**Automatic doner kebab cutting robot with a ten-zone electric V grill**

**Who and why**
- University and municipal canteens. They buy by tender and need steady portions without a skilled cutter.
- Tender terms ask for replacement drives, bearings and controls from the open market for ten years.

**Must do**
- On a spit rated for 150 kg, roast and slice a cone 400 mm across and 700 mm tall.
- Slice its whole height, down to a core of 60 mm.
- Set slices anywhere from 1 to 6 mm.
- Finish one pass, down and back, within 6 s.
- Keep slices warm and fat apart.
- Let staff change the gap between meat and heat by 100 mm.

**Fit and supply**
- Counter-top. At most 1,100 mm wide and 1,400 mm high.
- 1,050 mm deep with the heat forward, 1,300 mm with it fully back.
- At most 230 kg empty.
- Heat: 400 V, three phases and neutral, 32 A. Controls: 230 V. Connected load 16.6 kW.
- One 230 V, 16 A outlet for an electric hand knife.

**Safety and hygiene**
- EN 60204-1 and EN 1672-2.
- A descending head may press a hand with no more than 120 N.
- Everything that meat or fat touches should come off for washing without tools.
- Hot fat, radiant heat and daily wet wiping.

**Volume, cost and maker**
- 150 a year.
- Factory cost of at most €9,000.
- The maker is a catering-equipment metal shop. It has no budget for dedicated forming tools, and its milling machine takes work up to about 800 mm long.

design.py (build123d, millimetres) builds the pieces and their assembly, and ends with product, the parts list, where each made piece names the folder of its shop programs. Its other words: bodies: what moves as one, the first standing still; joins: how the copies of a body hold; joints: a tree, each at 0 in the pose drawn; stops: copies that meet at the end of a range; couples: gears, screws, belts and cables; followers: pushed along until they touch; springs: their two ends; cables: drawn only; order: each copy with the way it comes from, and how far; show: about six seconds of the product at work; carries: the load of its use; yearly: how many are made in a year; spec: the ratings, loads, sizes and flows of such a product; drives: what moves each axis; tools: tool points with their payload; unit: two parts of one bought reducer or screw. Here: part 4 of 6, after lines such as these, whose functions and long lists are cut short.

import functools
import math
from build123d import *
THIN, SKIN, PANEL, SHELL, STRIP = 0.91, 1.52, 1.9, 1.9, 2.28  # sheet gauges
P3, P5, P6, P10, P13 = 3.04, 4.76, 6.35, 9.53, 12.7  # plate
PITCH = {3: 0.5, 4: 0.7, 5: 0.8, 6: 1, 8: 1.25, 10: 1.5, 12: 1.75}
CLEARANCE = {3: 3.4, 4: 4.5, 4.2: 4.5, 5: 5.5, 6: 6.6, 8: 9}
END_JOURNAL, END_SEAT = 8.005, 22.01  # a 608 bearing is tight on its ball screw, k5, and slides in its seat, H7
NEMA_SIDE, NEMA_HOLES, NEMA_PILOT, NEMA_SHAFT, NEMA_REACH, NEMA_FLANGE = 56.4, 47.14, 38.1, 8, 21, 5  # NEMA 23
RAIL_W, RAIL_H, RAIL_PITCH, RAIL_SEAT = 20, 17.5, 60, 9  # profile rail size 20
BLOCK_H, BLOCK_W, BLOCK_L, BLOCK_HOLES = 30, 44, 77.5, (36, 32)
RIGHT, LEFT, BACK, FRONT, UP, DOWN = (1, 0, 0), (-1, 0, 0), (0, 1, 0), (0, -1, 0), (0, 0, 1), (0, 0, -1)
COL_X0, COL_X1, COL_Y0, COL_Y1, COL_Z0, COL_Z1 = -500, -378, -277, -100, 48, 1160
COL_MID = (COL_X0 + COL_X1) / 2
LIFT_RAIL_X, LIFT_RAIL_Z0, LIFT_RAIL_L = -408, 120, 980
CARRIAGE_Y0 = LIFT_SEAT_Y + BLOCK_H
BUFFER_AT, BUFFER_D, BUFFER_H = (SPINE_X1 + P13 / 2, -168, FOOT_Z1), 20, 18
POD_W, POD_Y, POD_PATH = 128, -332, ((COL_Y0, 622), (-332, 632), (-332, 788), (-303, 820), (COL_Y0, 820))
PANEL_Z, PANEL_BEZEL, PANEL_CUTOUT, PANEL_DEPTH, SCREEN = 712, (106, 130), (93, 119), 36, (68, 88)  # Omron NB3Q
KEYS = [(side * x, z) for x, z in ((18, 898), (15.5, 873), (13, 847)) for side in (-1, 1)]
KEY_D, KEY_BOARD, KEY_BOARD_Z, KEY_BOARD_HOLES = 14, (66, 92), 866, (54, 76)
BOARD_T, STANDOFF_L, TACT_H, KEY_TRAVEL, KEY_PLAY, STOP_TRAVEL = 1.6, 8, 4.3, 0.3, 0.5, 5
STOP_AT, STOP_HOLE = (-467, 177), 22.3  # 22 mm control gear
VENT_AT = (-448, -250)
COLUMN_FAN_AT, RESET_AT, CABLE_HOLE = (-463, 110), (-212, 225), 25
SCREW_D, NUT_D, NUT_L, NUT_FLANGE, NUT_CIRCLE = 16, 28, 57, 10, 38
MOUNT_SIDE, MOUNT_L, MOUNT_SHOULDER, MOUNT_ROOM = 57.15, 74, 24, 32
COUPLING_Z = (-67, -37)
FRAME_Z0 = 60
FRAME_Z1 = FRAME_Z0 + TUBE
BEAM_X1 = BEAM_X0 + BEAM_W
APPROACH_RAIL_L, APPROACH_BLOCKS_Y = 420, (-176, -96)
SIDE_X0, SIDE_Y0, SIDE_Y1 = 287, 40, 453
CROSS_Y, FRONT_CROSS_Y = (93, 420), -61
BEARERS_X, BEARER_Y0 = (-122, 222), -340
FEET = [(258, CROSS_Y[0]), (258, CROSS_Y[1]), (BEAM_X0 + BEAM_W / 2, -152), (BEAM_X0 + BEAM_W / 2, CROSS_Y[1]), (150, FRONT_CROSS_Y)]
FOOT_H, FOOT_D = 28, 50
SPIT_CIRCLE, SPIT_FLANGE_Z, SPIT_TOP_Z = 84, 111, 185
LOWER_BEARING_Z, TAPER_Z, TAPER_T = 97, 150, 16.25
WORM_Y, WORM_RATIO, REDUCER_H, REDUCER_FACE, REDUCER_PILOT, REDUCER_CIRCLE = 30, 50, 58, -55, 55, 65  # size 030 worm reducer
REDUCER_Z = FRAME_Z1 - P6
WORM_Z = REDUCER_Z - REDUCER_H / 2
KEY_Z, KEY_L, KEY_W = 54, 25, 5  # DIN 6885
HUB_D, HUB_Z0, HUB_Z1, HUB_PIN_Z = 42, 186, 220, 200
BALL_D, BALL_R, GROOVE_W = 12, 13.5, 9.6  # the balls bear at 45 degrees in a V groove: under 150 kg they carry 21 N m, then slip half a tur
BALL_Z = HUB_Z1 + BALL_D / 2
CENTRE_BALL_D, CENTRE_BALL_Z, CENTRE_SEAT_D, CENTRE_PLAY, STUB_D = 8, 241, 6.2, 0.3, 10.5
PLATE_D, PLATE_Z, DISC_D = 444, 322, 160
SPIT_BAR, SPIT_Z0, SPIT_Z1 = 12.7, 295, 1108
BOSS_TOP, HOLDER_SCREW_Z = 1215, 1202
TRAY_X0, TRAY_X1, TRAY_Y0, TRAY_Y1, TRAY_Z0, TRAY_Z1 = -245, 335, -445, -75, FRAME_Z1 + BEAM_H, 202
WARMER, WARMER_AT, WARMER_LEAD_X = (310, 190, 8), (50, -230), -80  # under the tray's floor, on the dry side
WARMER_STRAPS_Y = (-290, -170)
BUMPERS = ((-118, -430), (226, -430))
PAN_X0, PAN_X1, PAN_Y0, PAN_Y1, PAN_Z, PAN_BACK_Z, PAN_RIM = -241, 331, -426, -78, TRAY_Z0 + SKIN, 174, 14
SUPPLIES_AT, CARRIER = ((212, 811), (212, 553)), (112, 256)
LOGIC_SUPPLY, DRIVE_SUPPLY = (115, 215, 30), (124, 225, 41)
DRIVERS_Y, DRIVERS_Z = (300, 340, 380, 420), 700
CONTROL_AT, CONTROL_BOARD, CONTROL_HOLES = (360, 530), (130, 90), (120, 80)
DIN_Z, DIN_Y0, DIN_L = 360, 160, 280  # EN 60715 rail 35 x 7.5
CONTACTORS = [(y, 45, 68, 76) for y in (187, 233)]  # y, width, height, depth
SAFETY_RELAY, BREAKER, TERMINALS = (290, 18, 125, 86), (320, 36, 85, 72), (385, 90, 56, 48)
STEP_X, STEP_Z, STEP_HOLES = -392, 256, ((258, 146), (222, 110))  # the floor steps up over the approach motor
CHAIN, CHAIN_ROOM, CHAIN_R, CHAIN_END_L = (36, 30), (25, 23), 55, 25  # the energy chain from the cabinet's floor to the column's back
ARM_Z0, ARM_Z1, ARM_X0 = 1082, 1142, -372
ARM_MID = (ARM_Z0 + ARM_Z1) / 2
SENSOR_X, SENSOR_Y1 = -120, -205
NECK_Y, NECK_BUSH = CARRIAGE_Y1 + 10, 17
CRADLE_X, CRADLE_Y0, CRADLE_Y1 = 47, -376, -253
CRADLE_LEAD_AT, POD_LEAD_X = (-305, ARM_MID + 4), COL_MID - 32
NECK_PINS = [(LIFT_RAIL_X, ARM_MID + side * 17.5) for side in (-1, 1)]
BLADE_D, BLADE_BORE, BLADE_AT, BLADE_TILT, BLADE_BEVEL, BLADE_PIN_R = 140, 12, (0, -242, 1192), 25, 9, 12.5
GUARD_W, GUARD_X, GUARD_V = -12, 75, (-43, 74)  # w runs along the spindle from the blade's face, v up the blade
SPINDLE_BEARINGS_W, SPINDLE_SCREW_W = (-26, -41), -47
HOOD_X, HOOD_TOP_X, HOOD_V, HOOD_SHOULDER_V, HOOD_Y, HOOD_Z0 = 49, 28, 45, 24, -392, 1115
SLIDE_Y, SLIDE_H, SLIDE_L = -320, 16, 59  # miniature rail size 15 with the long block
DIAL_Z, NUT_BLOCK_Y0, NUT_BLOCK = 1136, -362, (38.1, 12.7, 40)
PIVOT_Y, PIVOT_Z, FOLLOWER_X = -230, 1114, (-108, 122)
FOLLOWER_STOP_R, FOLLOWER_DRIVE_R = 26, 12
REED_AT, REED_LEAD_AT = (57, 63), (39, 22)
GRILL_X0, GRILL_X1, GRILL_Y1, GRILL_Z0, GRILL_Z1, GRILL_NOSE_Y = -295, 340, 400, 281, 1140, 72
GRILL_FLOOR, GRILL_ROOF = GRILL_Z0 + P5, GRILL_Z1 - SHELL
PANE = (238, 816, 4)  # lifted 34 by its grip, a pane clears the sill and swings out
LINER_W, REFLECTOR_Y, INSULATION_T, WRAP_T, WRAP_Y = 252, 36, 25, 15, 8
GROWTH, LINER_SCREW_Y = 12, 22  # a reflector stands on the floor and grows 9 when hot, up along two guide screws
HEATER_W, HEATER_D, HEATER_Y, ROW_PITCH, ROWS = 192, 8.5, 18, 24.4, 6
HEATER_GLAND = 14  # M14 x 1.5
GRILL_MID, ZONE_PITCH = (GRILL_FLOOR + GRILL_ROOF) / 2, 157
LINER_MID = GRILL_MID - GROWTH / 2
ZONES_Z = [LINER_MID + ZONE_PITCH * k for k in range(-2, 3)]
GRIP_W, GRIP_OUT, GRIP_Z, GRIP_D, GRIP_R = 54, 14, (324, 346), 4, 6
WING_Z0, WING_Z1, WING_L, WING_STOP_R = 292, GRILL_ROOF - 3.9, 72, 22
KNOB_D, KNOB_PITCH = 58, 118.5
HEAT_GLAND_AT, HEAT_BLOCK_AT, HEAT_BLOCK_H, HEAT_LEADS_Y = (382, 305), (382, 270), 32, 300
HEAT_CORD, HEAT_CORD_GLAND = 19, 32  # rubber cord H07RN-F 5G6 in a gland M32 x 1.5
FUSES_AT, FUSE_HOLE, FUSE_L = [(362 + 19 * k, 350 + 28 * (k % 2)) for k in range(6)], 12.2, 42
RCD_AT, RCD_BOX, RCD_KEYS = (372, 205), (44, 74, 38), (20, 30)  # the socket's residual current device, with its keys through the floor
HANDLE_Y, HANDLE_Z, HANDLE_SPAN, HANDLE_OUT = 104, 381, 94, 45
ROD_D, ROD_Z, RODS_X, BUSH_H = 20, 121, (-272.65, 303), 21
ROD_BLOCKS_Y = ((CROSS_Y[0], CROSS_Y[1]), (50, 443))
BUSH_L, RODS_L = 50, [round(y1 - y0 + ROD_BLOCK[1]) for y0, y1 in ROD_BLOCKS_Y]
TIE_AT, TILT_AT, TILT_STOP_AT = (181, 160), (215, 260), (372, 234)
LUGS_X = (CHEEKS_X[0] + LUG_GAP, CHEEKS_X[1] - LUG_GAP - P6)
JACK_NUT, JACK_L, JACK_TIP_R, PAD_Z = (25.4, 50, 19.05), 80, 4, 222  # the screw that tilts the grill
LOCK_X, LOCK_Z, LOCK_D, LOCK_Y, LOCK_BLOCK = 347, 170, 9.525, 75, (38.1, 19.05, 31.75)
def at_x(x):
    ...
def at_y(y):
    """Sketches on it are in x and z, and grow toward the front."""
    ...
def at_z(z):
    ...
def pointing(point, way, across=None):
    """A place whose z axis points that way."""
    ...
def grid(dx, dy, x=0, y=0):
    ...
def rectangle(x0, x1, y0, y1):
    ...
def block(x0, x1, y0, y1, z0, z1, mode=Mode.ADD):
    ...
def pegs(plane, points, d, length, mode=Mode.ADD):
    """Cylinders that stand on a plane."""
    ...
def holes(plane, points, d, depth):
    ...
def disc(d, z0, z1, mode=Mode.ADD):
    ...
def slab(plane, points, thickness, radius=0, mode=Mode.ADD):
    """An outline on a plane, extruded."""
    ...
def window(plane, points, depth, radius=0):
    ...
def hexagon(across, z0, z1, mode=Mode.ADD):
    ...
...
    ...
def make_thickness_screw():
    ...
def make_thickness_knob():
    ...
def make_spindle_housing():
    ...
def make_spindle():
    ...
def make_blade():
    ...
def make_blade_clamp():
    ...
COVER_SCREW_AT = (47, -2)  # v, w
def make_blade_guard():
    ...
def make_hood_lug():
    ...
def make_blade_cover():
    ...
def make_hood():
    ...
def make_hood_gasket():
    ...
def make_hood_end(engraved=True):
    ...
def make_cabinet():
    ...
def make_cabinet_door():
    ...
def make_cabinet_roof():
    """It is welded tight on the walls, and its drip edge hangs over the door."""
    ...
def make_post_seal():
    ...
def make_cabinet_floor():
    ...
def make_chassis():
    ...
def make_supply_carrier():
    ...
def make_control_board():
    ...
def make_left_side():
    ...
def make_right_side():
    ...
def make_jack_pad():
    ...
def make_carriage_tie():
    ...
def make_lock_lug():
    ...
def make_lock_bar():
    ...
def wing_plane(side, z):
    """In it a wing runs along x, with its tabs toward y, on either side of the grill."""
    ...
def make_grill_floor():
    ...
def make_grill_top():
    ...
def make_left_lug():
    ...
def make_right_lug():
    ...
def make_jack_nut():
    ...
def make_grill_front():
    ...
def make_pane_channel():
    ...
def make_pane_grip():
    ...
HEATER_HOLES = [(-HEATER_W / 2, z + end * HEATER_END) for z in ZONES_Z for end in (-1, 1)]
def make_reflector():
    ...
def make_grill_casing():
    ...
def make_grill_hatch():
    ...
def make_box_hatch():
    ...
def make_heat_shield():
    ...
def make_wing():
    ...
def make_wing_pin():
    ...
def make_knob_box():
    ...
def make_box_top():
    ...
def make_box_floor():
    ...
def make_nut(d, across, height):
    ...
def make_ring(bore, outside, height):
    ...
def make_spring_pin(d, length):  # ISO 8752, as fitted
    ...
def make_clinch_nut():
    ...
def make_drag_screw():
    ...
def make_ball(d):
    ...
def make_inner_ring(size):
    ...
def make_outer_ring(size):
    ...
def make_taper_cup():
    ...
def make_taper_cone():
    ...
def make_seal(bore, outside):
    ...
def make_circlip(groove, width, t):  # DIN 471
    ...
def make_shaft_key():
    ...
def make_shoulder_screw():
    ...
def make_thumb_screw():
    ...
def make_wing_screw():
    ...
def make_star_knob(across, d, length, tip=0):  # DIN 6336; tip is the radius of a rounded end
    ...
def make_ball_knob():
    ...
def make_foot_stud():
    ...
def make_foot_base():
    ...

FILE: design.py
def make_bumper():
    with BuildPart() as part:
        turned([(0, 0), (0, -14), (6, -14, 1), (8, 0)])
    return part.part


def make_buffer():
    with BuildPart() as part:
        turned([(0, -10), (3, -10, 0.6), (3, 0), (BUFFER_D / 2, 0), (BUFFER_D / 2, BUFFER_H, 1.5), (0, BUFFER_H)])
    return part.part


# ================================================================ bought: guides and drives
def make_rail(length):
    half, waist = RAIL_W / 2, 7.3
    side = [(half, 0), (half, 7), (waist, 9.5), (waist, 12), (half, 14.5), (half, 16), (half - 1.5, RAIL_H)]
    with BuildPart() as part:
        slab(at_x(-length / 2), side + [(-y, z) for y, z in reversed(side)], length)
        holes(at_z(0), rail_holes(length), 6, RAIL_H)
        holes(at_z(RAIL_SEAT), rail_holes(length), 9.5, RAIL_H)
    return part.part


def make_rail_block():
    half, waist = RAIL_W / 2 + 0.05, 7.35
    side = [(half, 0), (half, 7.1), (waist, 9.6), (waist, 11.9), (half, 14.4), (half, RAIL_H + 0.05)]
    with BuildPart() as part:
        block(-25.25, 25.25, -BLOCK_W / 2, BLOCK_W / 2, 4.6, BLOCK_H)
        block(-BLOCK_L / 2, BLOCK_L / 2, 0.5 - BLOCK_W / 2, BLOCK_W / 2 - 0.5, 4.6, BLOCK_H - 1)
        window(at_x(-BLOCK_L / 2), side + [(-y, z) for y, z in reversed(side)], BLOCK_L)
        holes(at_z(BLOCK_H), grid(*BLOCK_HOLES), 5, -6)
    return part.part


def mini_section(play):
    side = [(7.5 + play, 0), (7.5 + play, 6 + play), (6.3 + play, 7.2), (7.5 + play, 8.4 - play), (7.5 + play, 10 + play)]
    return side + [(-y, z) for y, z in reversed(side)]


def make_mini_rail():
    with BuildPart() as part:
        slab(at_x(-40), mini_section(0), 80)
        SLIDE_RAIL_SCREWS.tap(P3 + 7, own=True)
    return part.part


def make_mini_block():
    with BuildPart() as part:
        block(-SLIDE_L / 2, SLIDE_L / 2, -16, 16, 4, SLIDE_H)
        window(at_x(-SLIDE_L / 2), mini_section(0.04), SLIDE_L)
        holes(at_z(SLIDE_H), SLIDE_HOLES, 3, -4)
    return part.part


def make_bush():
    with BuildPart() as part:
        slab(at_y(BUSH_L / 2), [(-27, 0), (27, 0), (27, 35), (17, 35), (11, 41), (-11, 41), (-17, 35), (-27, 35)], BUSH_L)
        holes(at_y(BUSH_L / 2), [(0, BUSH_H)], ROD_D + 0.04, BUSH_L)
        holes(at_z(0), grid(40, 40), 6, 12)
    return part.part


def make_rod(length):
    with BuildPart() as part:
        turned([(0, -length / 2), (ROD_D / 2, -length / 2, 1), (ROD_D / 2, length / 2, 1), (0, length / 2)])
    return part.part


def make_ball_screw(length):
    with BuildPart() as part:
        turned([(0, -51), (5, -51, 0.5), (5, -36), (6, -36, 0.5), (6, 0), (SCREW_D / 2, 0), (SCREW_D / 2, length - 1, 1), (5, length - 1), (5, length),
                (END_JOURNAL / 2, length), (END_JOURNAL / 2, length + 8, 0.5), (0, length + 8)])
    return part.part


def make_ball_nut():
    with BuildPart() as part:
        turned([(SCREW_D / 2 + 0.03, -NUT_FLANGE), (24, -NUT_FLANGE), (24, 0), (NUT_D / 2, 0), (NUT_D / 2, NUT_L - NUT_FLANGE, 0.8), (SCREW_D / 2 + 0.03, NUT_L - NUT_FLANGE)])
        block(-25, 25, -20, 20, -NUT_L, NUT_L, Mode.INTERSECT)
        NUT_SCREWS.clear(own=True)
    return part.part

def make_lock_nut():
    with BuildPart() as part:
        disc(16, -21, -16)
        hexagon(17, -29, -21)
        disc(12, -29, -16, Mode.SUBTRACT)
    return part.part


def make_shaft_coupling():
    z0, z1 = COUPLING_Z
    with BuildPart() as part:
        turned([(NEMA_SHAFT / 2, z0), (12.5, z0, 0.5), (12.5, z0 + 12), (10, z0 + 12), (10, z1 - 12), (12.5, z1 - 12), (12.5, z1, 0.5), (5, z1), (5, (z0 + z1) / 2), (NEMA_SHAFT / 2, (z0 + z1) / 2)])
    return part.part


def motor_flange(hole):
    slab(at_z(0), rectangle(-NEMA_SIDE / 2, NEMA_SIDE / 2, -NEMA_SIDE / 2, NEMA_SIDE / 2), -NEMA_FLANGE, 4)
    disc(NEMA_PILOT, 0, 1.6)
    holes(at_z(0), NEMA_PATTERN, hole, -NEMA_FLANGE)
    disc(NEMA_SHAFT + 0.1, -20, 1.6, Mode.SUBTRACT)
    disc(28.6, -46, -10, Mode.SUBTRACT)


def make_motor(length, tail):
    """A square motor, with its encoder or brake in the round tail."""
    a, b = NEMA_SIDE / 2, 17
    with BuildPart() as part:
        slab(at_z(-NEMA_FLANGE), [(sx * x, sy * y) for sx, sy, turn in ((1, 1, 1), (-1, 1, -1), (-1, -1, 1), (1, -1, -1)) for x, y in ((a, b), (b, b), (b, a))[::turn]], NEMA_FLANGE - length, 2)
        turned([(0, -length), (0, -length - tail), (26, -length - tail, 2), (26, -length)])
        motor_flange(5.1)
    return part.part


def make_blade_motor():
    with BuildPart() as part:
        turned([(0, -NEMA_FLANGE), (0, -55), (28, -55, 2), (28, -NEMA_FLANGE)])
        motor_flange(4.5)
    return part.part


def make_rotor():
    with BuildPart() as part:
        turned([(0, -45.7), (14, -45.7), (14, -10.3), (NEMA_SHAFT / 2, -10.3), (NEMA_SHAFT / 2, NEMA_REACH, 0.4), (0, NEMA_REACH)])
        block(-4, 4, 3.5, 4, 6, NEMA_REACH, Mode.SUBTRACT)
    return part.part


def make_reducer_case():
    z0 = REDUCER_Z - REDUCER_H
    with BuildPart() as part:
        slab(at_z(z0), rectangle(-40, 40, -40, 57), REDUCER_H, 8)
        disc(REDUCER_PILOT, z0 - 2, REDUCER_Z + 2)
        slab(at_x(REDUCER_FACE), rectangle(WORM_Y - NEMA_SIDE / 2, WORM_Y + NEMA_SIDE / 2, WORM_Z - NEMA_SIDE / 2, WORM_Z + NEMA_SIDE / 2), 24, 4)
        disc(25.1, 0, FRAME_Z1, Mode.SUBTRACT)
        disc(46.4, WORM_Z - 8.2, WORM_Z + 8.2, Mode.SUBTRACT)
        holes(at_x(REDUCER_FACE), [(WORM_Y, WORM_Z)], 14.1, 85.2)
        holes(at_x(REDUCER_FACE), [(WORM_Y, WORM_Z)], NEMA_PILOT + 0.1, 2.5)
        holes(at_z(REDUCER_Z), REDUCER_PATTERN, 6, -11)
        SPIT_MOTOR_SCREWS.tap(16)
    return part.part


def make_worm_wheel():
    with BuildPart() as part:
        disc(25, REDUCER_Z - REDUCER_H - 2.5, REDUCER_Z + 2.5)
        disc(45, WORM_Z - 8, WORM_Z + 8)
        disc(14.02, 0, FRAME_Z1, Mode.SUBTRACT)
        block(0, 9.3, -KEY_W / 2, KEY_W / 2, 0, FRAME_Z1, Mode.SUBTRACT)  # DIN 6885
    return part.part


def make_worm():
    with BuildPart() as part:
        turned([(NEMA_SHAFT / 2, 3), (7, 3), (7, 85), (0, 85), (0, 23), (NEMA_SHAFT / 2, 23)])
    return part.part


# ================================================================ bought: controls and heat
def make_limit_switch():
    with BuildPart() as part:
        block(31, 47, -8, 8, 0, 20)
        pegs(at_x(0), [(0, 12)], 12, 31)
        holes(at_z(0), LIMIT_HOLES, CLEARANCE[3], 20)
    return part.part


def make_touch_panel():
    (w, h), (cw, ch), (sw, sh) = PANEL_BEZEL, PANEL_CUTOUT, SCREEN
    with BuildPart() as part:
        slab(at_z(0), rectangle(-w / 2, w / 2, -h / 2, h / 2), 5, 3)
        chamfer(part.edges().group_by(Axis.Z)[-1], 1.5)
        slab(at_z(0), rectangle(0.5 - cw / 2, cw / 2 - 0.5, 0.5 - ch / 2, ch / 2 - 0.5), -PANEL_DEPTH, 2)
        block(-sw / 2, sw / 2, -sh / 2, sh / 2, 3, 5, Mode.SUBTRACT)
        PANEL_SCREWS.tap(own=True)
    return part.part


def make_screen():
    with BuildPart() as part:
        block(-SCREEN[0] / 2, SCREEN[0] / 2, -SCREEN[1] / 2, SCREEN[1] / 2, 3, 4.2)
    return part.part


def make_tact_switch():
    with BuildPart() as part:
        block(-3, 3, -3, 3, 0, 3.5)
        disc(3.55, 2.5, 3.5, Mode.SUBTRACT)
    return part.part


def make_tact_stem():
    with BuildPart() as part:
        disc(3.5, 2.5 + KEY_TRAVEL, TACT_H)
    return part.part


def make_stop_body():
    with BuildPart() as part:
        turned([(0, -16), (11, -16), (11, 0), (14.75, 0), (14.75, 11, 1), (7.05, 11), (7.05, 1), (9, 1), (9, -3 - STOP_TRAVEL), (0, -3 - STOP_TRAVEL)])
    return part.part


def make_stop_head():
    with BuildPart() as part:
        turned([(0, -3), (8.9, -3), (8.9, 1), (7, 1), (7, 16), (14, 16), (19, 22), (19, 29), (14, 32), (0, 33)])
    return part.part


def make_stop_contacts():
    with BuildPart() as part:
        block(-15, 15, -20, 20, -47, -11)
        disc(22, -16, -11, Mode.SUBTRACT)
    return part.part


def make_stop_legend():
    with BuildPart() as part:
        slab(at_z(0), rectangle(-22, 22, -19, 24), -1, 6)
        disc(STOP_HOLE, -1, 0, Mode.SUBTRACT)
    return part.part


def make_reset_button():
    with BuildPart() as part:
        turned([(0, -17), (11, -17, 0.7), (11, 0), (14, 0), (14, 2.5, 1), (0, 2.5)])
    return part.part


def chain_end():
    (w, h), (room_w, room_h) = CHAIN, CHAIN_ROOM
    slab(at_z(0), rectangle(-w / 2, w / 2, -h / 2, h / 2), CHAIN_END_L, 1)
    window(at_z(0), rectangle(-room_w / 2, room_w / 2, -room_h / 2, room_h / 2), CHAIN_END_L, 2)


def make_chain_flange():
    with BuildPart() as part:
        chain_end()
        for side in (-1, 1):
            block(side * (CHAIN[0] / 2 - 1), side * (CHAIN[0] / 2 + 10), -8, 8, 0, 3)
        CHAIN_FLANGE_SCREWS.clear(own=True)
    return part.part


def make_chain_foot():
    with BuildPart() as part:
        chain_end()
        block(CHAIN[0] / 2 - 1, CHAIN[0] / 2 + 15, -CHAIN[1] / 2, 3 - CHAIN[1] / 2, 0, CHAIN_END_L)
        CHAIN_FOOT_SCREWS.clear(own=True)
    return part.part


def make_vent_plug():
    with BuildPart() as part:
        turned([(0, -9), (10, -9, 0.7), (10, 0), (13, 0), (13, 18, 2), (0, 18)])
    return part.part


def make_gland(d, across, collar, height, bore):
    with BuildPart() as part:
        turned([(0, -8), (d / 2, -8, 0.7), (d / 2, 10), (across / 2, 10), (across / 2, height, 4), (0, height)])
        hexagon(across, 0, collar)
        disc(bore, -8, height, Mode.SUBTRACT)
    return part.part


def make_grommet(hole, bore, panel):
    r, wall = hole / 2, (hole - bore) / 2
    with BuildPart() as part:
        turned([(r - wall, -wall), (r + wall, -wall, 0.3 * wall), (r + wall, 0), (r, 0), (r, panel), (r + 0.45 * wall, panel), (r - 0.2 * wall, panel + wall), (r - wall, panel + wall)])
    return part.part


def make_cable_bush():
    r = NECK_BUSH / 2
    with BuildPart() as part:
        turned([(r - 1, -1.5), (r + 1, -1.5), (r + 1, 0), (r, 0), (r, P6 - 0.3), (r - 1, P6 - 0.3)])
    return part.part


def make_earth_stud():
    with BuildPart() as part:
        turned([(0, 0), (2, 0), (2, 12, 0.4), (0, 12)])
    return part.part


def make_earth_tag():
    with BuildPart() as part:
        disc(8, 0, 0.8)
        block(0, 9, -2, 2, 0, 0.8)
        pegs(at_x(8), [(0, 2.5)], 5, 10)
        disc(4.3, 0, 0.8, Mode.SUBTRACT)
    return part.part


def make_fan_frame():
    with BuildPart() as part:
        slab(at_z(0), rectangle(-FAN_SIDE / 2, FAN_SIDE / 2, -FAN_SIDE / 2, FAN_SIDE / 2), FAN_T, 4)
        disc(57, 0, FAN_T, Mode.SUBTRACT)
        disc(29, FAN_T - 2.4, FAN_T)
        for angle in (0, 90):
            with Locations(Location((0, 0, FAN_T - 1.2), angle)):
                Box(58, 3, 2.4)
        holes(at_z(0), grid(FAN_HOLES, FAN_HOLES), FAN_BORE, FAN_T)
    return part.part


def make_fan_rotor():
    with BuildPart() as part:
        disc(29, 1, FAN_T - 2.4)
        with Locations(*[Rot(0, 0, 360 * k / 7) * Pos(20, 0, 6.5) * Rot(40, 0, 0) for k in range(7)]):
            Box(14.5, 12, 1)
    return part.part


def make_supply(w, length, h):
    with BuildPart() as part:
        block(-w / 2, w / 2, -length / 2, length / 2, 0, h)
        block(10 - w / 2, w / 2, -length / 2, 15 - length / 2, 16, h, Mode.SUBTRACT)
        holes(at_z(0), SUPPLY_HOLES, 4, 5)
    return part.part


def make_driver():
    with BuildPart() as part:
        block(-17, 17, -60, 60, 0, 4)
        block(-17, 17, -50, 50, 0, 66)
        block(-4, 8, -44, 44, 66, 76)
        DRIVER_SCREWS.clear(own=True)
    return part.part


def make_din_rail():
    side = [(12.5, 1), (12.5, 7.5), (17.5, 7.5), (17.5, 6.5), (13.5, 6.5), (13.5, 0)]
    with BuildPart() as part:
        slab(at_x(-DIN_L), side + [(-y, z) for y, z in reversed(side)], DIN_L)
        holes(at_z(0), [(-12, 0), (12 - DIN_L, 0)], CLEARANCE[4], 1)
    return part.part


def make_module(width, height, depth):
    """A device that clips on the rail."""
    with BuildPart() as part:
        block(-width / 2, width / 2, -height / 2, height / 2, 4, depth - 16)
        block(-width / 2, width / 2, -20, 20, depth - 16, depth)
        block(-width / 2, width / 2, -17.5, 17.5, 4, 7.5, Mode.SUBTRACT)
    return part.part


def make_sensor_body():
    with BuildPart() as part:
        disc(22, -20, 0)
        with BuildSketch():
            Ellipse(14, 22)
        extrude(amount=3)
        disc(6.06, -12, 3, Mode.SUBTRACT)
        SENSOR_SCREWS.clear(own=True)
    return part.part


def make_sensor_rotor():
    face = FOLLOWER_X[0] - SENSOR_X - P5
    with BuildPart() as part:
        disc(6, -11.9, face + 4.5)
        with BuildSketch(at_z(3.1)):
            with Locations((-FOLLOWER_DRIVE_R / 2, 0)):
                SlotCenterToCenter(FOLLOWER_DRIVE_R, 9)
        extrude(amount=face - 3.1)
        pegs(at_z(face), [(-FOLLOWER_DRIVE_R, 0)], 3, 4)
    return part.part


def make_reed_case():
    """The cover's switch and its coded magnet have like cases."""
    with BuildPart() as part:
        with Locations((*REED_AT, 3)):
            Box(23, 14, 6)
    return part.part


def make_warmer():
    with BuildPart() as part:
        slab(at_z(0), rectangle(-WARMER[0] / 2, WARMER[0] / 2, -WARMER[1] / 2, WARMER[1] / 2), WARMER[2], 10)
    return part.part


HEATER_TAIL = REFLECTOR_Y + INSULATION_T + 16
HEATER_ENDS = [(-HEATER_W / 2, end * HEATER_END) for end in (-1, 1)]


def make_heater():
    rows = [(side * (-1) ** k * HEATER_W / 2, HEATER_Y, k * ROW_PITCH - HEATER_END) for k in range(ROWS) for side in (-1, 1)]
    seat = at_y(REFLECTOR_Y - SKIN)
    with BuildPart() as part:
        wire([(-HEATER_W / 2, HEATER_TAIL, -HEATER_END), *rows, (-HEATER_W / 2, HEATER_TAIL, HEATER_END)], HEATER_D, 11)
        pegs(seat, HEATER_ENDS, HEATER_GLAND + 5, 3)
        pegs(seat, HEATER_ENDS, HEATER_GLAND, -12)
    return part.part


def make_insulation():
    """A blanket round the reflector's back and sides; it gives as the steel grows."""
    half, z0, z1 = LINER_W / 2, GRILL_FLOOR + 2, GRILL_ROOF - GROWTH - 2
    with BuildPart() as part:
        slab(at_z(z0), rectangle(-half - WRAP_T, half + WRAP_T, WRAP_Y, REFLECTOR_Y + INSULATION_T), z1 - z0)
        fillet(part.edges().filter_by(Axis.Z).group_by(Axis.Y)[-1], WRAP_T)
        block(-half, half, WRAP_Y, REFLECTOR_Y, z0, z1, Mode.SUBTRACT)
        holes(at_y(REFLECTOR_Y), HEATER_HOLES, 24, -INSULATION_T)  # room for the nuts
        WRAP_SCREWS.clear(own=True)
    return part.part


def make_pane():
    with BuildPart() as part:
        block(-PANE[0] / 2, PANE[0] / 2, PANEL, PANEL + PANE[2], GRILL_FLOOR, GRILL_FLOOR + PANE[1])
        holes(at_y(PANEL), [(side * GRIP_W / 2, GRIP_Z[0]) for side in (-1, 1)], GRIP_D + 1, -PANE[2])
    return part.part


def make_zone_switch():
    with BuildPart() as part:
        block(-20, 20, -23, 23, -SKIN - 32, -SKIN)
        disc(6.06, -14, 0, Mode.SUBTRACT)
        holes(at_z(-SKIN), SWITCH_HOLES, 4, -6)
    return part.part


def make_zone_shaft():
    with BuildPart() as part:
        disc(6, -14, 21)
        block(-3, 3, 1.6, 3, 4, 21, Mode.SUBTRACT)
    return part.part


def make_zone_knob():
    r = KNOB_D / 2
    with BuildPart() as part:
        turned([(0, 4), (20, 4), (20, 1), (r, 1), (r, 6, 1.5), (r - 6, 8), (r - 8, 17, 1.5), (0, 17)])
        slab(at_z(17), rectangle(-7, 7, 9.5 - r, r - 9.5), 13, 4)
        fillet(part.edges().group_by(Axis.Z)[-1], 2.5)
        with BuildSketch(at_z(4)):
            Circle(3)
            with Locations((0, 3.1)):
                Rectangle(6, 3, mode=Mode.SUBTRACT)
        extrude(amount=17, mode=Mode.SUBTRACT)
    return part.part


def make_heat_block():
    with BuildPart() as part:
        block(-35, 35, -15, 15, 0, HEAT_BLOCK_H)
        BLOCK_SCREWS.tap(12, own=True)
    return part.part


def make_socket_rcd():
    (w, length, h), (key_w, key_l) = RCD_BOX, RCD_KEYS
    with BuildPart() as part:
        slab(at_z(0), rectangle(-w / 2, w / 2, -length / 2, length / 2), h, 3)
        slab(at_z(0), rectangle(-key_w / 2, key_w / 2, -key_l / 2, key_l / 2), -3, 2)
        RCD_SCREWS.tap(10, own=True)
    return part.part


def make_fuse_holder():
    with BuildPart() as part:
        turned([(0, -FUSE_L), (5, -FUSE_L, 0.5), (5, -12), (6, -12), (6, 0), (7.5, 0), (7.5, 3, 0.5), (5.5, 3), (5.5, 6, 0.5), (0, 6)])
        block(-4, 4, -0.6, 0.6, 4.5, 6, Mode.SUBTRACT)
    return part.part


def make_socket():
    with BuildPart() as part:
        slab(at_z(0), rectangle(-26, 26, -34, 34), 4, 7)
        turned([(0, -30), (19.5, -30), (19.5, 4), (24, 4), (24, 16, 3), (0, 16)])
        pegs(at_x(-12), [(27, 10)], 10, 24)
        block(-12, 12, 18, 30, 4, 12)
        block(-7, 7, -30, -20, 10, 13)
        SOCKET_SCREWS.clear(own=True)
    return part.part


def make_handle():
    half, out = HANDLE_SPAN / 2, HANDLE_OUT
    with BuildPart() as part:
        slab(at_y(10), [(-half - 14, 0), (10 - half, 0), (13 - half, out - 14), (half - 13, out - 14), (half - 10, 0), (half + 14, 0), (half + 3, out), (-half - 3, out)], 20, 3)
        holes(at_z(0), [(-half, 0), (half, 0)], 6, 13)
    return part.part


# ================================================================ assembly
FOOT_PLACES = [Pos(x, y) * Rot(0, 0, 0 if x < BEAM_X1 else 90) for x, y in FEET]
KEY_PLACES = [KEY_BOARD_PLACE * Pos(x, z - KEY_BOARD_Z, BOARD_T) for x, z in KEYS]
FIXED_BEARINGS = [drive * Pos(0, 0, z) for drive in DRIVES for z in (-16, -8)]
MOTORS = [drive * Pos(0, 0, -MOUNT_L) for drive in DRIVES]
LINERS = [bank * Pos(0, 0, LINER_MID) * Rot(0, turn, 0) * Pos(0, 0, -LINER_MID) for bank, turn in zip(BANKS, BANK_TURNS)]
WING_PLACES = [wing_plane(side, (WING_Z0 + WING_Z1) / 2).location for side in (0, 1)]
TILT_PINS = [pointing((LUGS_X[0], *TILT_AT), LEFT), *[pointing((LUGS_X[1] + P6, *at), RIGHT) for at in (TILT_AT, TILT_STOP_AT)]]
CLINCH_NUTS = [*[HEAD * pointing((side * (GUARD_X - SHELL), *COVER_SCREW_AT), (-side, 0, 0)) for side in (-1, 1)], DEFLECTOR_SCREWS.places[0] * pointing((0, 0, -SKIN - SHELL), DOWN)]
DRAG = pointing((3, NUT_BLOCK_Y0 + NUT_BLOCK[1] / 2, DIAL_Z), RIGHT)
VENT = pointing((*VENT_AT, COL_Z0), DOWN)
POD_GROMMET = pointing((POD_LEAD_X, COL_Y0, PANEL_Z), BACK)
HEAT_GROMMETS = [pointing((GRILL_X1, HEAT_LEADS_Y, z), LEFT) for z in ZONES_Z]
STEP_GROMMETS = [pointing((STEP_X, *at), LEFT) for at in STEP_HOLES]

if __name__ == "__main__":
    foot_pad, foot_stud, foot_base, foot_nut = make_foot_pad(), make_foot_stud(), make_foot_base(), make_nut(12, 18, 6)
    rod_block, rail_block, bush, limit_switch = make_rod_block(), make_rail_block(), make_bush(), make_limit_switch()
    rotor, key, tact_switch, standoff = make_rotor(), make_key(), make_tact_switch(), make_ring(3, 4.2, STANDOFF_L)
    heater, heater_nut, pane_channel, reflector, wing = make_heater(), make_nut(HEATER_GLAND, 19, 4), make_pane_channel(), make_reflector(), make_wing()
    zone_switch, zone_shaft, zone_knob, driver, grommet = make_zone_switch(), make_zone_shaft(), make_zone_knob(), make_driver(), make_grommet(CABLE_HOLE, 20, PANEL)
    assembly = Compound(children=[
        make_lower_beam(),  # Lower beam-1
        make_upper_beam(),  # Upper beam-1
        make_front_post(),  # Front post-1
        make_middle_post(),  # Middle post-1
        make_mount_plate(),  # Mount plate-1
        *[Pos(0, y) * make_cross_tube() for y in CROSS_Y],  # Cross tube
        make_front_tube(),  # Front tube-1
        make_side_rail(),  # Side rail-1
        *[Pos(0, y) * make_rail_cap() for y in (SIDE_Y0, SIDE_Y1 + SHELL)],  # Rail cap
        *[Pos(x - BEARERS_X[0], 0) * make_bearer() for x in BEARERS_X],  # Bearer
        make_spit_deck(),  # Spit deck-1
        make_tray_stand(),  # Tray stand-1
        *[Pos(0, y) * make_warmer_strap() for y in WARMER_STRAPS_Y],  # Warmer strap
        make_earth_tab(),  # Earth tab-1
        make_lock_plate(),  # Lock plate-1
        *[place * rod_block for place in ROD_BLOCKS],  # Rod block
        make_top_post(),  # Top post-1
        make_post_cap(),  # Post cap-1
        *[place * Pos(0, 0, FRAME_Z0) * foot_pad for place in FOOT_PLACES],  # Foot pad
        *[place * Pos(0, 0, FOOT_H) * foot_stud for place in FOOT_PLACES],  # Foot stud
        *[place * Pos(0, 0, FOOT_H) * foot_base for place in FOOT_PLACES],  # Foot base
        *[place * Pos(0, 0, FRAME_Z0 - P13 - 6) * foot_nut for place in FOOT_PLACES],  # Foot nut
        make_beam_cap(),  # Beam cap-1
        make_beam_cover(),  # Beam cover-1
        make_channel_cover(),  # Channel cover-1
        make_front_tray(),  # Front tray-1
        make_fascia(),  # Fascia-1
        make_tray_back(),  # Tray back-1
        *[Pos(x - RUNNERS_X[0], 0) * make_tray_runner() for x in RUNNERS_X],  # Tray runner
        make_lock_block(),  # Lock block-1
        pointing((LOCK_X + LOCK_D / 2 + 16, LOCK_Y, LOCK_Z), RIGHT) * make_star_knob(25, 6, 16),  # Lock knob-1
        *[Pos(x, y, TRAY_Z0) * make_bumper() for x, y in BUMPERS],  # Bumper
        Pos(*WARMER_AT, TRAY_Z0 - WARMER[2]) * make_warmer(),  # Pan warmer-1
        make_meat_pan(),  # Meat pan-1
        *[Pos(x, 0) * make_pan_end() for x in (PAN_X0, PAN_X1 - SKIN)],  # Pan end
        make_strainer(),  # Strainer-1
        DRIP * make_drip_tray(),  # Drip tray-1
        DRIP * make_drip_lip(),  # Drip lip-1
        DRIP * Pos(*COLLAR_AT) * make_tray_collar(),  # Tray collar-1
        *[Pos(x, 0) * make_lid() for x in (TRAY_X0 + 3, TRAY_X1 - 3 - LID_W)],  # Lid
        make_spit_housing(),  # Spit housing-1
        Pos(0, 0, TAPER_Z) * make_taper_cup(),  # Taper cup-1
        Pos(0, 0, TAPER_Z) * make_taper_cone(),  # Taper cone-1
        Pos(0, 0, LOWER_BEARING_Z) * make_outer_ring("6205"),  # Spit bearing outer-1
        Pos(0, 0, LOWER_BEARING_Z) * make_inner_ring("6205"),  # Spit bearing inner-1
        Pos(0, 0, CLIP_Z) * make_circlip(23.9, 3, 1.2),  # Spit circlip-1
        pointing((0, 0, SPIT_TOP_Z), DOWN) * make_seal(35, 52),  # Spit seal-1
        make_spit_shaft(),  # Spit shaft-1
        make_shaft_key(),  # Shaft key-1
        make_reducer_plate(),  # Reducer plate-1
        make_reducer_case(),  # Reducer case-1
        make_worm_wheel(),  # Worm wheel-1
        SPIT_MOTOR * make_worm(),  # Worm-1
        SPIT_MOTOR * make_motor(76, 20),  # Spit motor-1
        SPIT_MOTOR * rotor,  # Spit rotor-1
        make_coupling_body(),  # Coupling body-1
        pointing((-20, 0, HUB_PIN_Z), RIGHT, UP) * make_spring_pin(6, 40),  # Coupling pin-1
        make_coupling_cap(),  # Coupling cap-1
        Pos(0, 0, CAP_TOP) * make_circlip(11.5, 1.7, 1),  # Coupling circlip-1
        *[Pos(*at, BALL_Z) * make_ball(BALL_D) for at in BALLS],  # Drive ball
        Pos(0, 0, CENTRE_BALL_Z) * make_ball(CENTRE_BALL_D),  # Centre ball-1
        make_spit_foot(),  # Spit foot-1
        make_foot_seat(),  # Foot seat-1
        make_foot_disc(),  # Foot disc-1
        make_spit_bar(),  # Spit bar-1
        Pos(0, 0, SPIT_Z1) * make_spit_tip(),  # Spit tip-1
        Pos(0, 0, PLATE_Z) * make_meat_plate(),  # Meat plate-1
        make_top_arm(),  # Top arm-1
        make_holder_boss(),  # Holder boss-1
        make_spit_holder(),  # Spit holder-1
        Pos(0, 0, 1120) * make_ring(12.03, 14, 20),  # Holder bush-1
        pointing((9.95 + 16, 0, HOLDER_SCREW_Z), RIGHT, (0, 1, 1)) * make_wing_screw(),  # Holder screw-1
        *[place * make_rail(APPROACH_RAIL_L) for place in APPROACH_RAILS],  # Approach rail
        *[place * rail_block for place in APPROACH_BLOCKS],  # Approach block
        LIFT_RAIL * make_rail(LIFT_RAIL_L),  # Lift rail-1
        *[place * rail_block for place in LIFT_BLOCKS],  # Lift block
        *[place * make_motor_mount() for place in DRIVES],  # Motor mount
        *[place * make_outer_ring("6001") for place in FIXED_BEARINGS],  # Fixed bearing outer
        *[place * make_inner_ring("6001") for place in FIXED_BEARINGS],  # Fixed bearing inner
        *[place * make_outer_ring("608") for place in SCREW_ENDS],  # End bearing outer
        *[place * make_inner_ring("608") for place in SCREW_ENDS],  # End bearing inner
        *[place * make_lock_nut() for place in DRIVES],  # Bearing nut
        *[place * make_shaft_coupling() for place in DRIVES],  # Shaft coupling
        *[place * make_nut_housing() for place in NUTS],  # Nut housing
        APPROACH_DRIVE * make_ball_screw(APPROACH_THREAD),  # Approach screw-1
        NUTS[0] * make_ball_nut(),  # Approach nut-1
        MOTORS[0] * make_motor(41, 20),  # Approach motor-1
        MOTORS[0] * rotor,  # Approach rotor-1
        LIFT_DRIVE * make_ball_screw(LIFT_THREAD),  # Lift screw-1
        NUTS[1] * make_ball_nut(),  # Lift nut-1
        MOTORS[1] * make_motor(78, 46),  # Lift motor-1
        MOTORS[1] * rotor,  # Lift rotor-1
        *[place * limit_switch for place in APPROACH_SWITCHES + LIFT_SWITCHES],  # Limit switch
        make_spine(),  # Spine-1
        make_foot_plate(),  # Foot plate-1
        make_lift_shelf(),  # Lift shelf-1
        make_crown_plate(),  # Crown plate-1
        make_cable_guard(),  # Cable guard-1
        Pos(*BUFFER_AT) * make_buffer(),  # Buffer-1
        make_column_floor(),  # Column floor-1
        VENT * make_vent_plug(),  # Vent plug-1
        VENT * Pos(0, 0, -SHELL - 4) * make_nut(20, 24, 4),  # Vent nut-1
        make_column_shell(),  # Column shell-1
        make_slot_lip(),  # Slot lip-1
        make_column_back(),  # Column back-1
        make_slot_strip(),  # Slot strip-1
        make_column_cap(),  # Column cap-1
        make_pod(),  # Pod-1
        make_pod_hanger(),  # Pod hanger-1
        *[Pos(x, 0) * make_pod_side() for x in (COL_MID - POD_W / 2, COL_MID + POD_W / 2 - SKIN)],  # Pod side
        TOUCH_PANEL * make_touch_panel(),  # Touch panel-1
        TOUCH_PANEL * make_screen(),  # Screen-1
        TOUCH_PANEL * make_panel_clamp(),  # Panel clamp-1
        make_keypad_plate(),  # Keypad plate-1
        KEY_BOARD_PLACE * make_keypad_board(),  # Keypad board-1
        *[place * tact_switch for place in KEY_PLACES],  # Tact switch
        *[place * make_tact_stem() for place in KEY_PLACES],  # Tact stem

        KEY_PLACES[0] * Pos(0, 0, TACT_H) * key,  # Red key-1
        KEY_PLACES[1] * Pos(0, 0, TACT_H) * key,  # Yellow key-1
        KEY_PLACES[2] * Pos(0, 0, TACT_H) * key,  # Green key-1
        KEY_PLACES[3] * Pos(0, 0, TACT_H) * key,  # Brown key-1
        *[place * Pos(0, 0, TACT_H) * key for place in KEY_PLACES[4:]],  # Orange key
        *[pointing((x, COL_Y0, z), BACK) * standoff for x, z in grid(*KEY_BOARD_HOLES, COL_MID, KEY_BOARD_Z)],  # Keypad standoff
        STOP * make_stop_legend(),  # Stop legend-1
        STOP * make_stop_body(),  # Stop body-1
        STOP * make_stop_head(),  # Stop head-1
        STOP * Pos(0, 0, -7 - PANEL) * make_ring(22, 29, 6),  # Stop nut-1
        STOP * make_stop_contacts(),  # Stop contacts-1
        RESET * make_reset_button(),  # Reset button-1
        RESET * Pos(0, 0, -PANEL - 3) * make_nut(22, 25, 3),  # Reset nut-1
        CHAIN_FLANGE * make_chain_flange(),  # Chain flange-1
        CHAIN_FOOT * make_chain_foot(),  # Chain foot-1
        *[place * make_fan_frame() for place in FANS],  # Fan frame
        *[place * make_fan_rotor() for place in FANS],  # Fan rotor
        *[place * grommet for place in (*HEAT_GROMMETS, POD_GROMMET, *STEP_GROMMETS)],  # Grommet
        pointing((ARM_X0 + P6, NECK_Y, ARM_MID), LEFT) * make_cable_bush(),  # Cable bush-1
        pointing((P3 - CRADLE_X, *CRADLE_LEAD_AT), LEFT) * make_grommet(16, 13, P3),  # Cradle grommet-1
        *[place * make_earth_stud() for place in EARTHS],  # Earth stud
        *[place * Pos(0, 0, t) * make_earth_tag() for place, t in zip(EARTHS, EARTH_SHEETS)],  # Earth tag
        *[place * Pos(0, 0, t + 0.8) * make_ring(4.3, 8, 0.5) for place, t in zip(EARTHS, EARTH_SHEETS)],  # Earth washer
        *[place * Pos(0, 0, t + 1.3) * make_nut(4, 7, 3.2) for place, t in zip(EARTHS, EARTH_SHEETS)],  # Earth nut
        make_lift_carriage(),  # Lift carriage-1
        *[place * Pos(0, 0, -1) * make_ring(5.3, 10, 1) for place in CARRIAGE_SCREWS.places],  # Carriage washer
        make_neck(),  # Neck-1
        *[pointing((x, CARRIAGE_Y0 + 0.5, z), BACK) * make_spring_pin(5, 20) for x, z in NECK_PINS],  # Neck pin
        make_arm_root(),  # Arm root-1
        make_arm_shell(),  # Arm shell-1
        make_arm_floor(),  # Arm floor-1
        make_sensor_plate(),  # Sensor plate-1
        make_cradle(),  # Cradle-1
        make_head_stub(),  # Head stub-1
        make_pin_plate(),  # Pin plate-1
        PULL * make_pin_sleeve(),  # Pin sleeve-1
        PULL * make_pull_pin(),  # Pull pin-1
        PULL * Pos(0, 0, PIN_COLLAR) * make_pin_spring(),  # Pin spring-1
        PULL * Pos(0, 0, SLEEVE_L) * make_ball_knob(),  # Ball knob-1
        SENSOR * make_sensor_body(),  # Sensor body-1
        SENSOR * make_sensor_rotor(),  # Sensor rotor-1
        SENSOR * Pos(-FOLLOWER_STOP_R, 0, -P5) * make_spring_pin(4, 16),  # Follower stop-1
        make_follower(),  # Follower-1
        *[Pos(x, 0) * make_follower_ear() for x in (FOLLOWER_X[0], FOLLOWER_X[1] - STRIP)],  # Follower ear
        make_deflector(),  # Deflector-1
        make_tall_cheek(),  # Tall cheek-1
        make_short_cheek(),  # Short cheek-1
        SLIDE * make_mini_rail(),  # Slide rail-1
        SLIDE * make_mini_block(),  # Slide block-1
        make_motor_bracket(),  # Motor bracket-1
        make_thickness_nut(),  # Thickness nut-1
        DRAG * make_drag_screw(),  # Drag screw-1
        DIAL * make_thickness_screw(),  # Thickness screw-1
        DIAL * make_thickness_knob(),  # Thickness knob-1
        BLADE_MOTOR * make_blade_motor(),  # Blade motor-1
        BLADE_MOTOR * rotor,  # Blade rotor-1
        HEAD * make_spindle_housing(),  # Spindle housing-1
        *[HEAD * Pos(0, 0, w) * make_outer_ring("6002") for w in SPINDLE_BEARINGS_W],  # Spindle bearing outer
        *[HEAD * Pos(0, 0, w) * make_inner_ring("6002") for w in SPINDLE_BEARINGS_W],  # Spindle bearing inner
        HEAD * Pos(0, 0, SPINDLE_BEARINGS_W[1] - 1) * make_circlip(14.3, 2.2, 1),  # Spindle circlip-1
        HEAD * pointing((0, 0, -9), DOWN) * make_seal(20, 35),  # Spindle seal-1
        HEAD * make_spindle(),  # Spindle-1
        HEAD * Pos(BLADE_PIN_R, 0, -6.5) * make_spring_pin(3, 8),  # Blade pin-1
        HEAD * make_blade(),  # Blade-1
        HEAD * make_blade_clamp(),  # Blade clamp-1
        HEAD * make_blade_guard(),  # Blade guard-1
        *[HEAD * Pos(x, 0) * make_hood_lug() for x in (SKIN - HOOD_X, HOOD_X - SKIN - P5)],  # Hood lug
        HEAD * make_hood_gasket(),  # Hood gasket-1
        *[place * make_clinch_nut() for place in CLINCH_NUTS],  # Clinch nut
        HEAD * Pos(0, 0, GUARD_W + SHELL) * make_reed_case(),  # Cover switch-1
        HEAD * make_blade_cover(),  # Blade cover-1
        HEAD * make_reed_case(),  # Cover magnet-1
        *[HEAD * pointing((side * (GUARD_X + SKIN), *COVER_SCREW_AT), (side, 0, 0)) * make_thumb_screw() for side in (-1, 1)],  # Cover screw
        make_hood(),  # Hood-1
        make_hood_end(),  # Hood end-1
        make_cabinet(),  # Cabinet-1
        make_cabinet_door(),  # Cabinet door-1
        make_cabinet_roof(),  # Cabinet roof-1
        make_post_seal(),  # Post seal-1
        make_cabinet_floor(),  # Cabinet floor-1
        make_chassis(),  # Chassis-1
        *[on_chassis(*at) * make_supply_carrier() for at in SUPPLIES_AT],  # Supply carrier
        on_chassis(*SUPPLIES_AT[0], SHELL) * make_supply(*LOGIC_SUPPLY),  # Logic supply-1
        on_chassis(*SUPPLIES_AT[1], SHELL) * make_supply(*DRIVE_SUPPLY),  # Drive supply-1
        *[on_chassis(y, DRIVERS_Z) * driver for y in DRIVERS_Y[:2]],  # Stepper driver
        on_chassis(DRIVERS_Y[2], DRIVERS_Z) * driver,  # Servo driver-1
        on_chassis(DRIVERS_Y[3], DRIVERS_Z) * driver,  # Blade driver-1
        CONTROL_PLACE * make_control_board(),  # Control board-1
        *[on_chassis(y, z, -SHELL) * standoff for y, z in grid(*CONTROL_HOLES, *CONTROL_AT)],  # Control standoff
        on_chassis(DIN_Y0, DIN_Z) * make_din_rail(),  # DIN rail-1
        *[on_chassis(y, DIN_Z) * make_module(*size) for y, *size in CONTACTORS],  # Contactor
        on_chassis(SAFETY_RELAY[0], DIN_Z) * make_module(*SAFETY_RELAY[1:]),  # Safety relay-1
        on_chassis(BREAKER[0], DIN_Z) * make_module(*BREAKER[1:]),  # Breaker-1
        on_chassis(TERMINALS[0], DIN_Z) * make_module(*TERMINALS[1:]),  # Terminal row-1
        GLANDS[0] * make_gland(25, 29, 6.5, 27, 16),  # Gland-1
        GLANDS[0] * Pos(0, 0, -PANEL - 3.5) * make_nut(25, 30, 3.5),  # Gland nut-1
        GLANDS[1] * make_gland(HEAT_CORD_GLAND, 36, 7.4, 31, HEAT_CORD),  # Heater cord gland-1
        GLANDS[1] * Pos(0, 0, -SKIN - 4) * make_nut(HEAT_CORD_GLAND, 36, 4),  # Heater cord gland nut-1
        make_left_side(),  # Left side-1
        make_right_side(),  # Right side-1
        make_jack_pad(),  # Jack pad-1
        make_carriage_tie(),  # Carriage tie-1
        make_lock_lug(),  # Lock lug-1
        make_lock_bar(),  # Lock bar-1
        *[place * bush for place in BUSHES],  # Bush
        pointing((RODS_X[0], sum(ROD_BLOCKS_Y[0]) / 2, ROD_Z), BACK) * make_rod(RODS_L[0]),  # Left rod-1
        pointing((RODS_X[1], sum(ROD_BLOCKS_Y[1]) / 2, ROD_Z), BACK) * make_rod(RODS_L[1]),  # Right rod-1
        *[place * make_shoulder_screw() for place in TILT_PINS],  # Tilt pin
        *[place * Pos(0, 0, -P6 - 6.8) * make_nut(8, 13, 6.8) for place in TILT_PINS],  # Tilt pin nut
        make_jack_nut(),  # Jack nut-1
        JACK * make_star_knob(50, 10, JACK_L, JACK_TIP_R),  # Jack screw-1
        make_grill_floor(),  # Grill floor-1
        make_left_lug(),  # Left lug-1
        make_right_lug(),  # Right lug-1
        make_grill_front(),  # Grill front-1
        *[bank * Pos(0, 0, GRILL_MID) * Rot(0, turn, 0) * pane_channel for bank in BANKS for turn in (0, 180)],  # Pane channel
        *[bank * make_pane_grip() for bank in BANKS],  # Pane grip
        *[bank * make_pane() for bank in BANKS],  # Pane
        *[leg * Pos(0, 0, z) * make_ring(4.2, 9, 0.5) for leg in GRIP_LEGS for z in (-0.5, PANE[2])],  # Mica washer
        *[leg * Pos(0, 0, z) * make_nut(4, 7, 3.2) for leg in GRIP_LEGS for z in (-3.7, PANE[2] + 0.5)],  # Grip nut
        *[place * reflector for place in LINERS],  # Reflector
        *[place * make_insulation() for place in LINERS],  # Insulation
        *[place * Pos(0, 0, -1.2) * make_ring(4.3, 16, 1.2) for place in WRAP_SCREWS.places],  # Insulation washer
        *[place * heater for place in HEATERS],  # Heater
        *[place * pointing((x, REFLECTOR_Y, z), BACK) * heater_nut for place in HEATERS for x, z in HEATER_ENDS],  # Heater nut
        make_grill_casing(),  # Grill casing-1
        make_grill_hatch(),  # Grill hatch-1
        make_heat_shield(),  # Heat shield-1
        make_grill_top(),  # Grill top-1
        pointing((GRILL_X1, HANDLE_Y, HANDLE_Z), RIGHT, UP) * make_handle(),  # Handle-1
        *[place * wing for place in WING_PLACES],  # Wing
        *[place * Pos(x, 0) * make_wing_pin() for x in (0, WING_STOP_R) for place in WING_PIVOTS],  # Wing pin
        *[place * Pos(0, 0, GRILL_ROOF - 3.2) * make_nut(6, 10, 3.2) for place in WING_PIVOTS],  # Wing screw nut
        *[place * Pos(0, 0, WING_Z1) * make_ring(6.4, 12, 0.5) for place in WING_PIVOTS],  # Wave washer
        *[place * Pos(0, 0, WING_Z1 - SKIN - 6) * make_nut(6, 10, 6) for place in WING_PIVOTS],  # Wing nut
        make_knob_box(),  # Knob box-1
        make_box_top(),  # Box top-1
        make_box_floor(),  # Box floor-1
        make_box_hatch(),  # Box hatch-1
        *[place * make_fuse_holder() for place in FUSES[:5]],  # Fuse holder
        FUSES[5] * make_fuse_holder(),  # Socket fuse holder-1
        *[place * Pos(0, 0, -SKIN - 2.5) * make_nut(12, 15, 2.5) for place in FUSES],  # Fuse holder nut
        *[place * zone_switch for place in SWITCHES],  # Zone switch
        *[place * zone_shaft for place in SWITCHES],  # Zone shaft
        *[place * zone_knob for place in SWITCHES],  # Zone knob
        HEAT_BLOCK * make_heat_block(),  # Heater terminals-1
        RCD * make_socket_rcd(),  # Socket RCD-1
        SOCKET * make_socket(),  # Socket-1
        *APPROACH_RAIL_SCREWS.copies(),  # Approach rail screw
        *LIFT_RAIL_SCREWS.copies(),  # Lift rail screw
        *FOOT_SCREWS.copies(),  # Foot plate screw
        *CARRIAGE_SCREWS.copies(),  # Carriage screw
        *MOUNT_SCREWS.copies(),  # Mount screw
        *MOTOR_SCREWS.copies(),  # Motor screw
        *NUT_SCREWS.copies(),  # Nut screw
        *APPROACH_NUT_SCREWS.copies(),  # Approach housing screw
        *LIFT_NUT_SCREWS.copies(),  # Lift housing screw
        *TRIP_SCREW.copies(),  # Trip screw
        *CAP_LOCK_SCREWS.copies(),  # Cap lock screw
        *APPROACH_SWITCH_SCREWS.copies(),  # Approach switch screw
        *LIFT_SWITCH_SCREWS.copies(),  # Lift switch screw
        *SPIT_SCREWS.copies(),  # Spit housing screw
        *REDUCER_SCREWS.copies(),  # Reducer screw
        *SPIT_MOTOR_SCREWS.copies(),  # Spit motor screw
        *TOP_ARM_SCREWS.copies(),  # Top arm screw
        *FLOOR_SCREWS.copies(),  # Column floor screw
        *SHELL_SCREWS.copies(),  # Column shell screw
        *LIP_SCREWS.copies(),  # Slot lip screw
        *BACK_SCREWS.copies(),  # Column back screw
        *CAP_SCREWS.copies(),  # Column cap screw
        *POD_SCREWS.copies(),  # Pod screw
        *POD_TOP_SCREWS.copies(),  # Pod top screw
        *CHAIN_FLANGE_SCREWS.copies(),  # Chain flange screw
        *CHAIN_FOOT_SCREWS.copies(),  # Chain foot screw
        *PANEL_SCREWS.copies(),  # Panel clamp screw
        *KEY_BOARD_SCREWS.copies(),  # Keypad board screw
        *LOOP_SCREWS.copies(),  # Cable guard screw
        *FAN_SCREWS.copies(),  # Fan screw
        *NECK_SCREWS.copies(),  # Neck screw
        *SLIDE_RAIL_SCREWS.copies(),  # Slide rail screw
        *SLIDE_SCREWS.copies(),  # Bracket screw
        *NUT_BLOCK_SCREWS.copies(),  # Thickness nut screw
        *BLADE_MOTOR_SCREWS.copies(),  # Blade motor screw
        *GUARD_SCREWS.copies(),  # Guard screw
        *HOOD_SCREWS.copies(),  # Hood screw
        *HOOD_GUIDES.copies(),  # Hood guide screw
        *SPINDLE_SCREW.copies(),  # Spindle set screw
        *BLADE_SCREW.copies(),  # Blade screw
        *DIAL_SCREW.copies(),  # Knob set screw
        *SENSOR_SCREWS.copies(),  # Sensor screw
        *DEFLECTOR_SCREWS.copies(),  # Deflector screw
        *CABINET_SCREWS.copies(),  # Cabinet screw
        *DOOR_SCREWS.copies(),  # Door screw
        *LID_SCREWS.copies(),  # Cabinet end screw
        *CHASSIS_SCREWS.copies(),  # Chassis screw
        *SUPPLY_SCREWS.copies(),  # Supply screw
        *CARRIER_SCREWS.copies(),  # Carrier screw
        *DRIVER_SCREWS.copies(),  # Driver screw
        *CONTROL_SCREWS.copies(),  # Control board screw
        *DIN_SCREWS.copies(),  # DIN rail screw
        *END_CAP_SCREWS.copies(),  # Beam cap screw
        *SIDE_COVER_SCREWS.copies(),  # Beam cover screw
        *CHANNEL_SCREWS.copies(),  # Channel cover screw
        *TRAY_SCREWS.copies(),  # Tray screw
        *LOCK_SCREWS.copies(),  # Lock block screw
        *BUSH_SCREWS.copies(),  # Bush screw
        *ROD_SCREWS.copies(),  # Rod set screw
        *REFLECTOR_SCREWS.copies(),  # Reflector screw
        *GUIDE_SCREWS.copies(),  # Reflector guide screw
        *ROOF_SCREWS.copies(),  # Grill top screw
        *CASING_SCREWS.copies(),  # Casing screw
        *SILL_SCREWS.copies(),  # Casing sill screw
        *EAVE_SCREWS.copies(),  # Casing eave screw
        *BOX_SCREWS.copies(),  # Knob box screw
        *SWITCH_SCREWS.copies(),  # Zone switch screw
        *HATCH_SCREWS.copies(),  # Grill hatch screw
        *BOX_HATCH_SCREWS.copies(),  # Box hatch screw
        *WRAP_SCREWS.copies(),  # Insulation screw
        *JACK_SCREWS.copies(),  # Jack nut screw
        *BLOCK_SCREWS.copies(),  # Terminal block screw
        *RCD_SCREWS.copies(),  # Socket RCD screw
        *SOCKET_SCREWS.copies(),  # Socket screw
        *HANDLE_SCREWS.copies(),  # Handle screw
        *WING_SCREWS.copies(),  # Wing screw
    ])


# ================================================================ product
def of(*items):
    """Names of copies: a piece's name is its first copy, and a name with numbers is those copies."""
    names = []
    for item in items:
        if isinstance(item, Screws):
            names += item.names
        elif isinstance(item, str):
            names.append(item if item.startswith("@") or item[-1].isdigit() else f"{item}-1")
        else:
            names += item if isinstance(item, list) else [f"{item[0]}-{k}" for k in item[1:]]
    return names


def every(name, count):
    return [f"{name}-{k + 1}" for k in range(count)]


def made(material, finish, *names, **more):
    return {name: {"folder": name.lower().replace(" ", "_"), "material": material, "finish": finish, **more} for name in names}


def bought(what, grams, material, finish, threads=None, **more):
    return {"bought": what, "grams": grams, "material": material, "finish": finish, **({"threads": threads} if threads else {}), **more}


def thread(male, d, start, end, pitch=None):
    return {"male": male, "d": d, "pitch": pitch or PITCH[d], "from": list(start), "to": list(end)}


def stud(d, z0, z1, pitch=None):
    return [thread(True, d, (0, 0, z0), (0, 0, z1), pitch)]
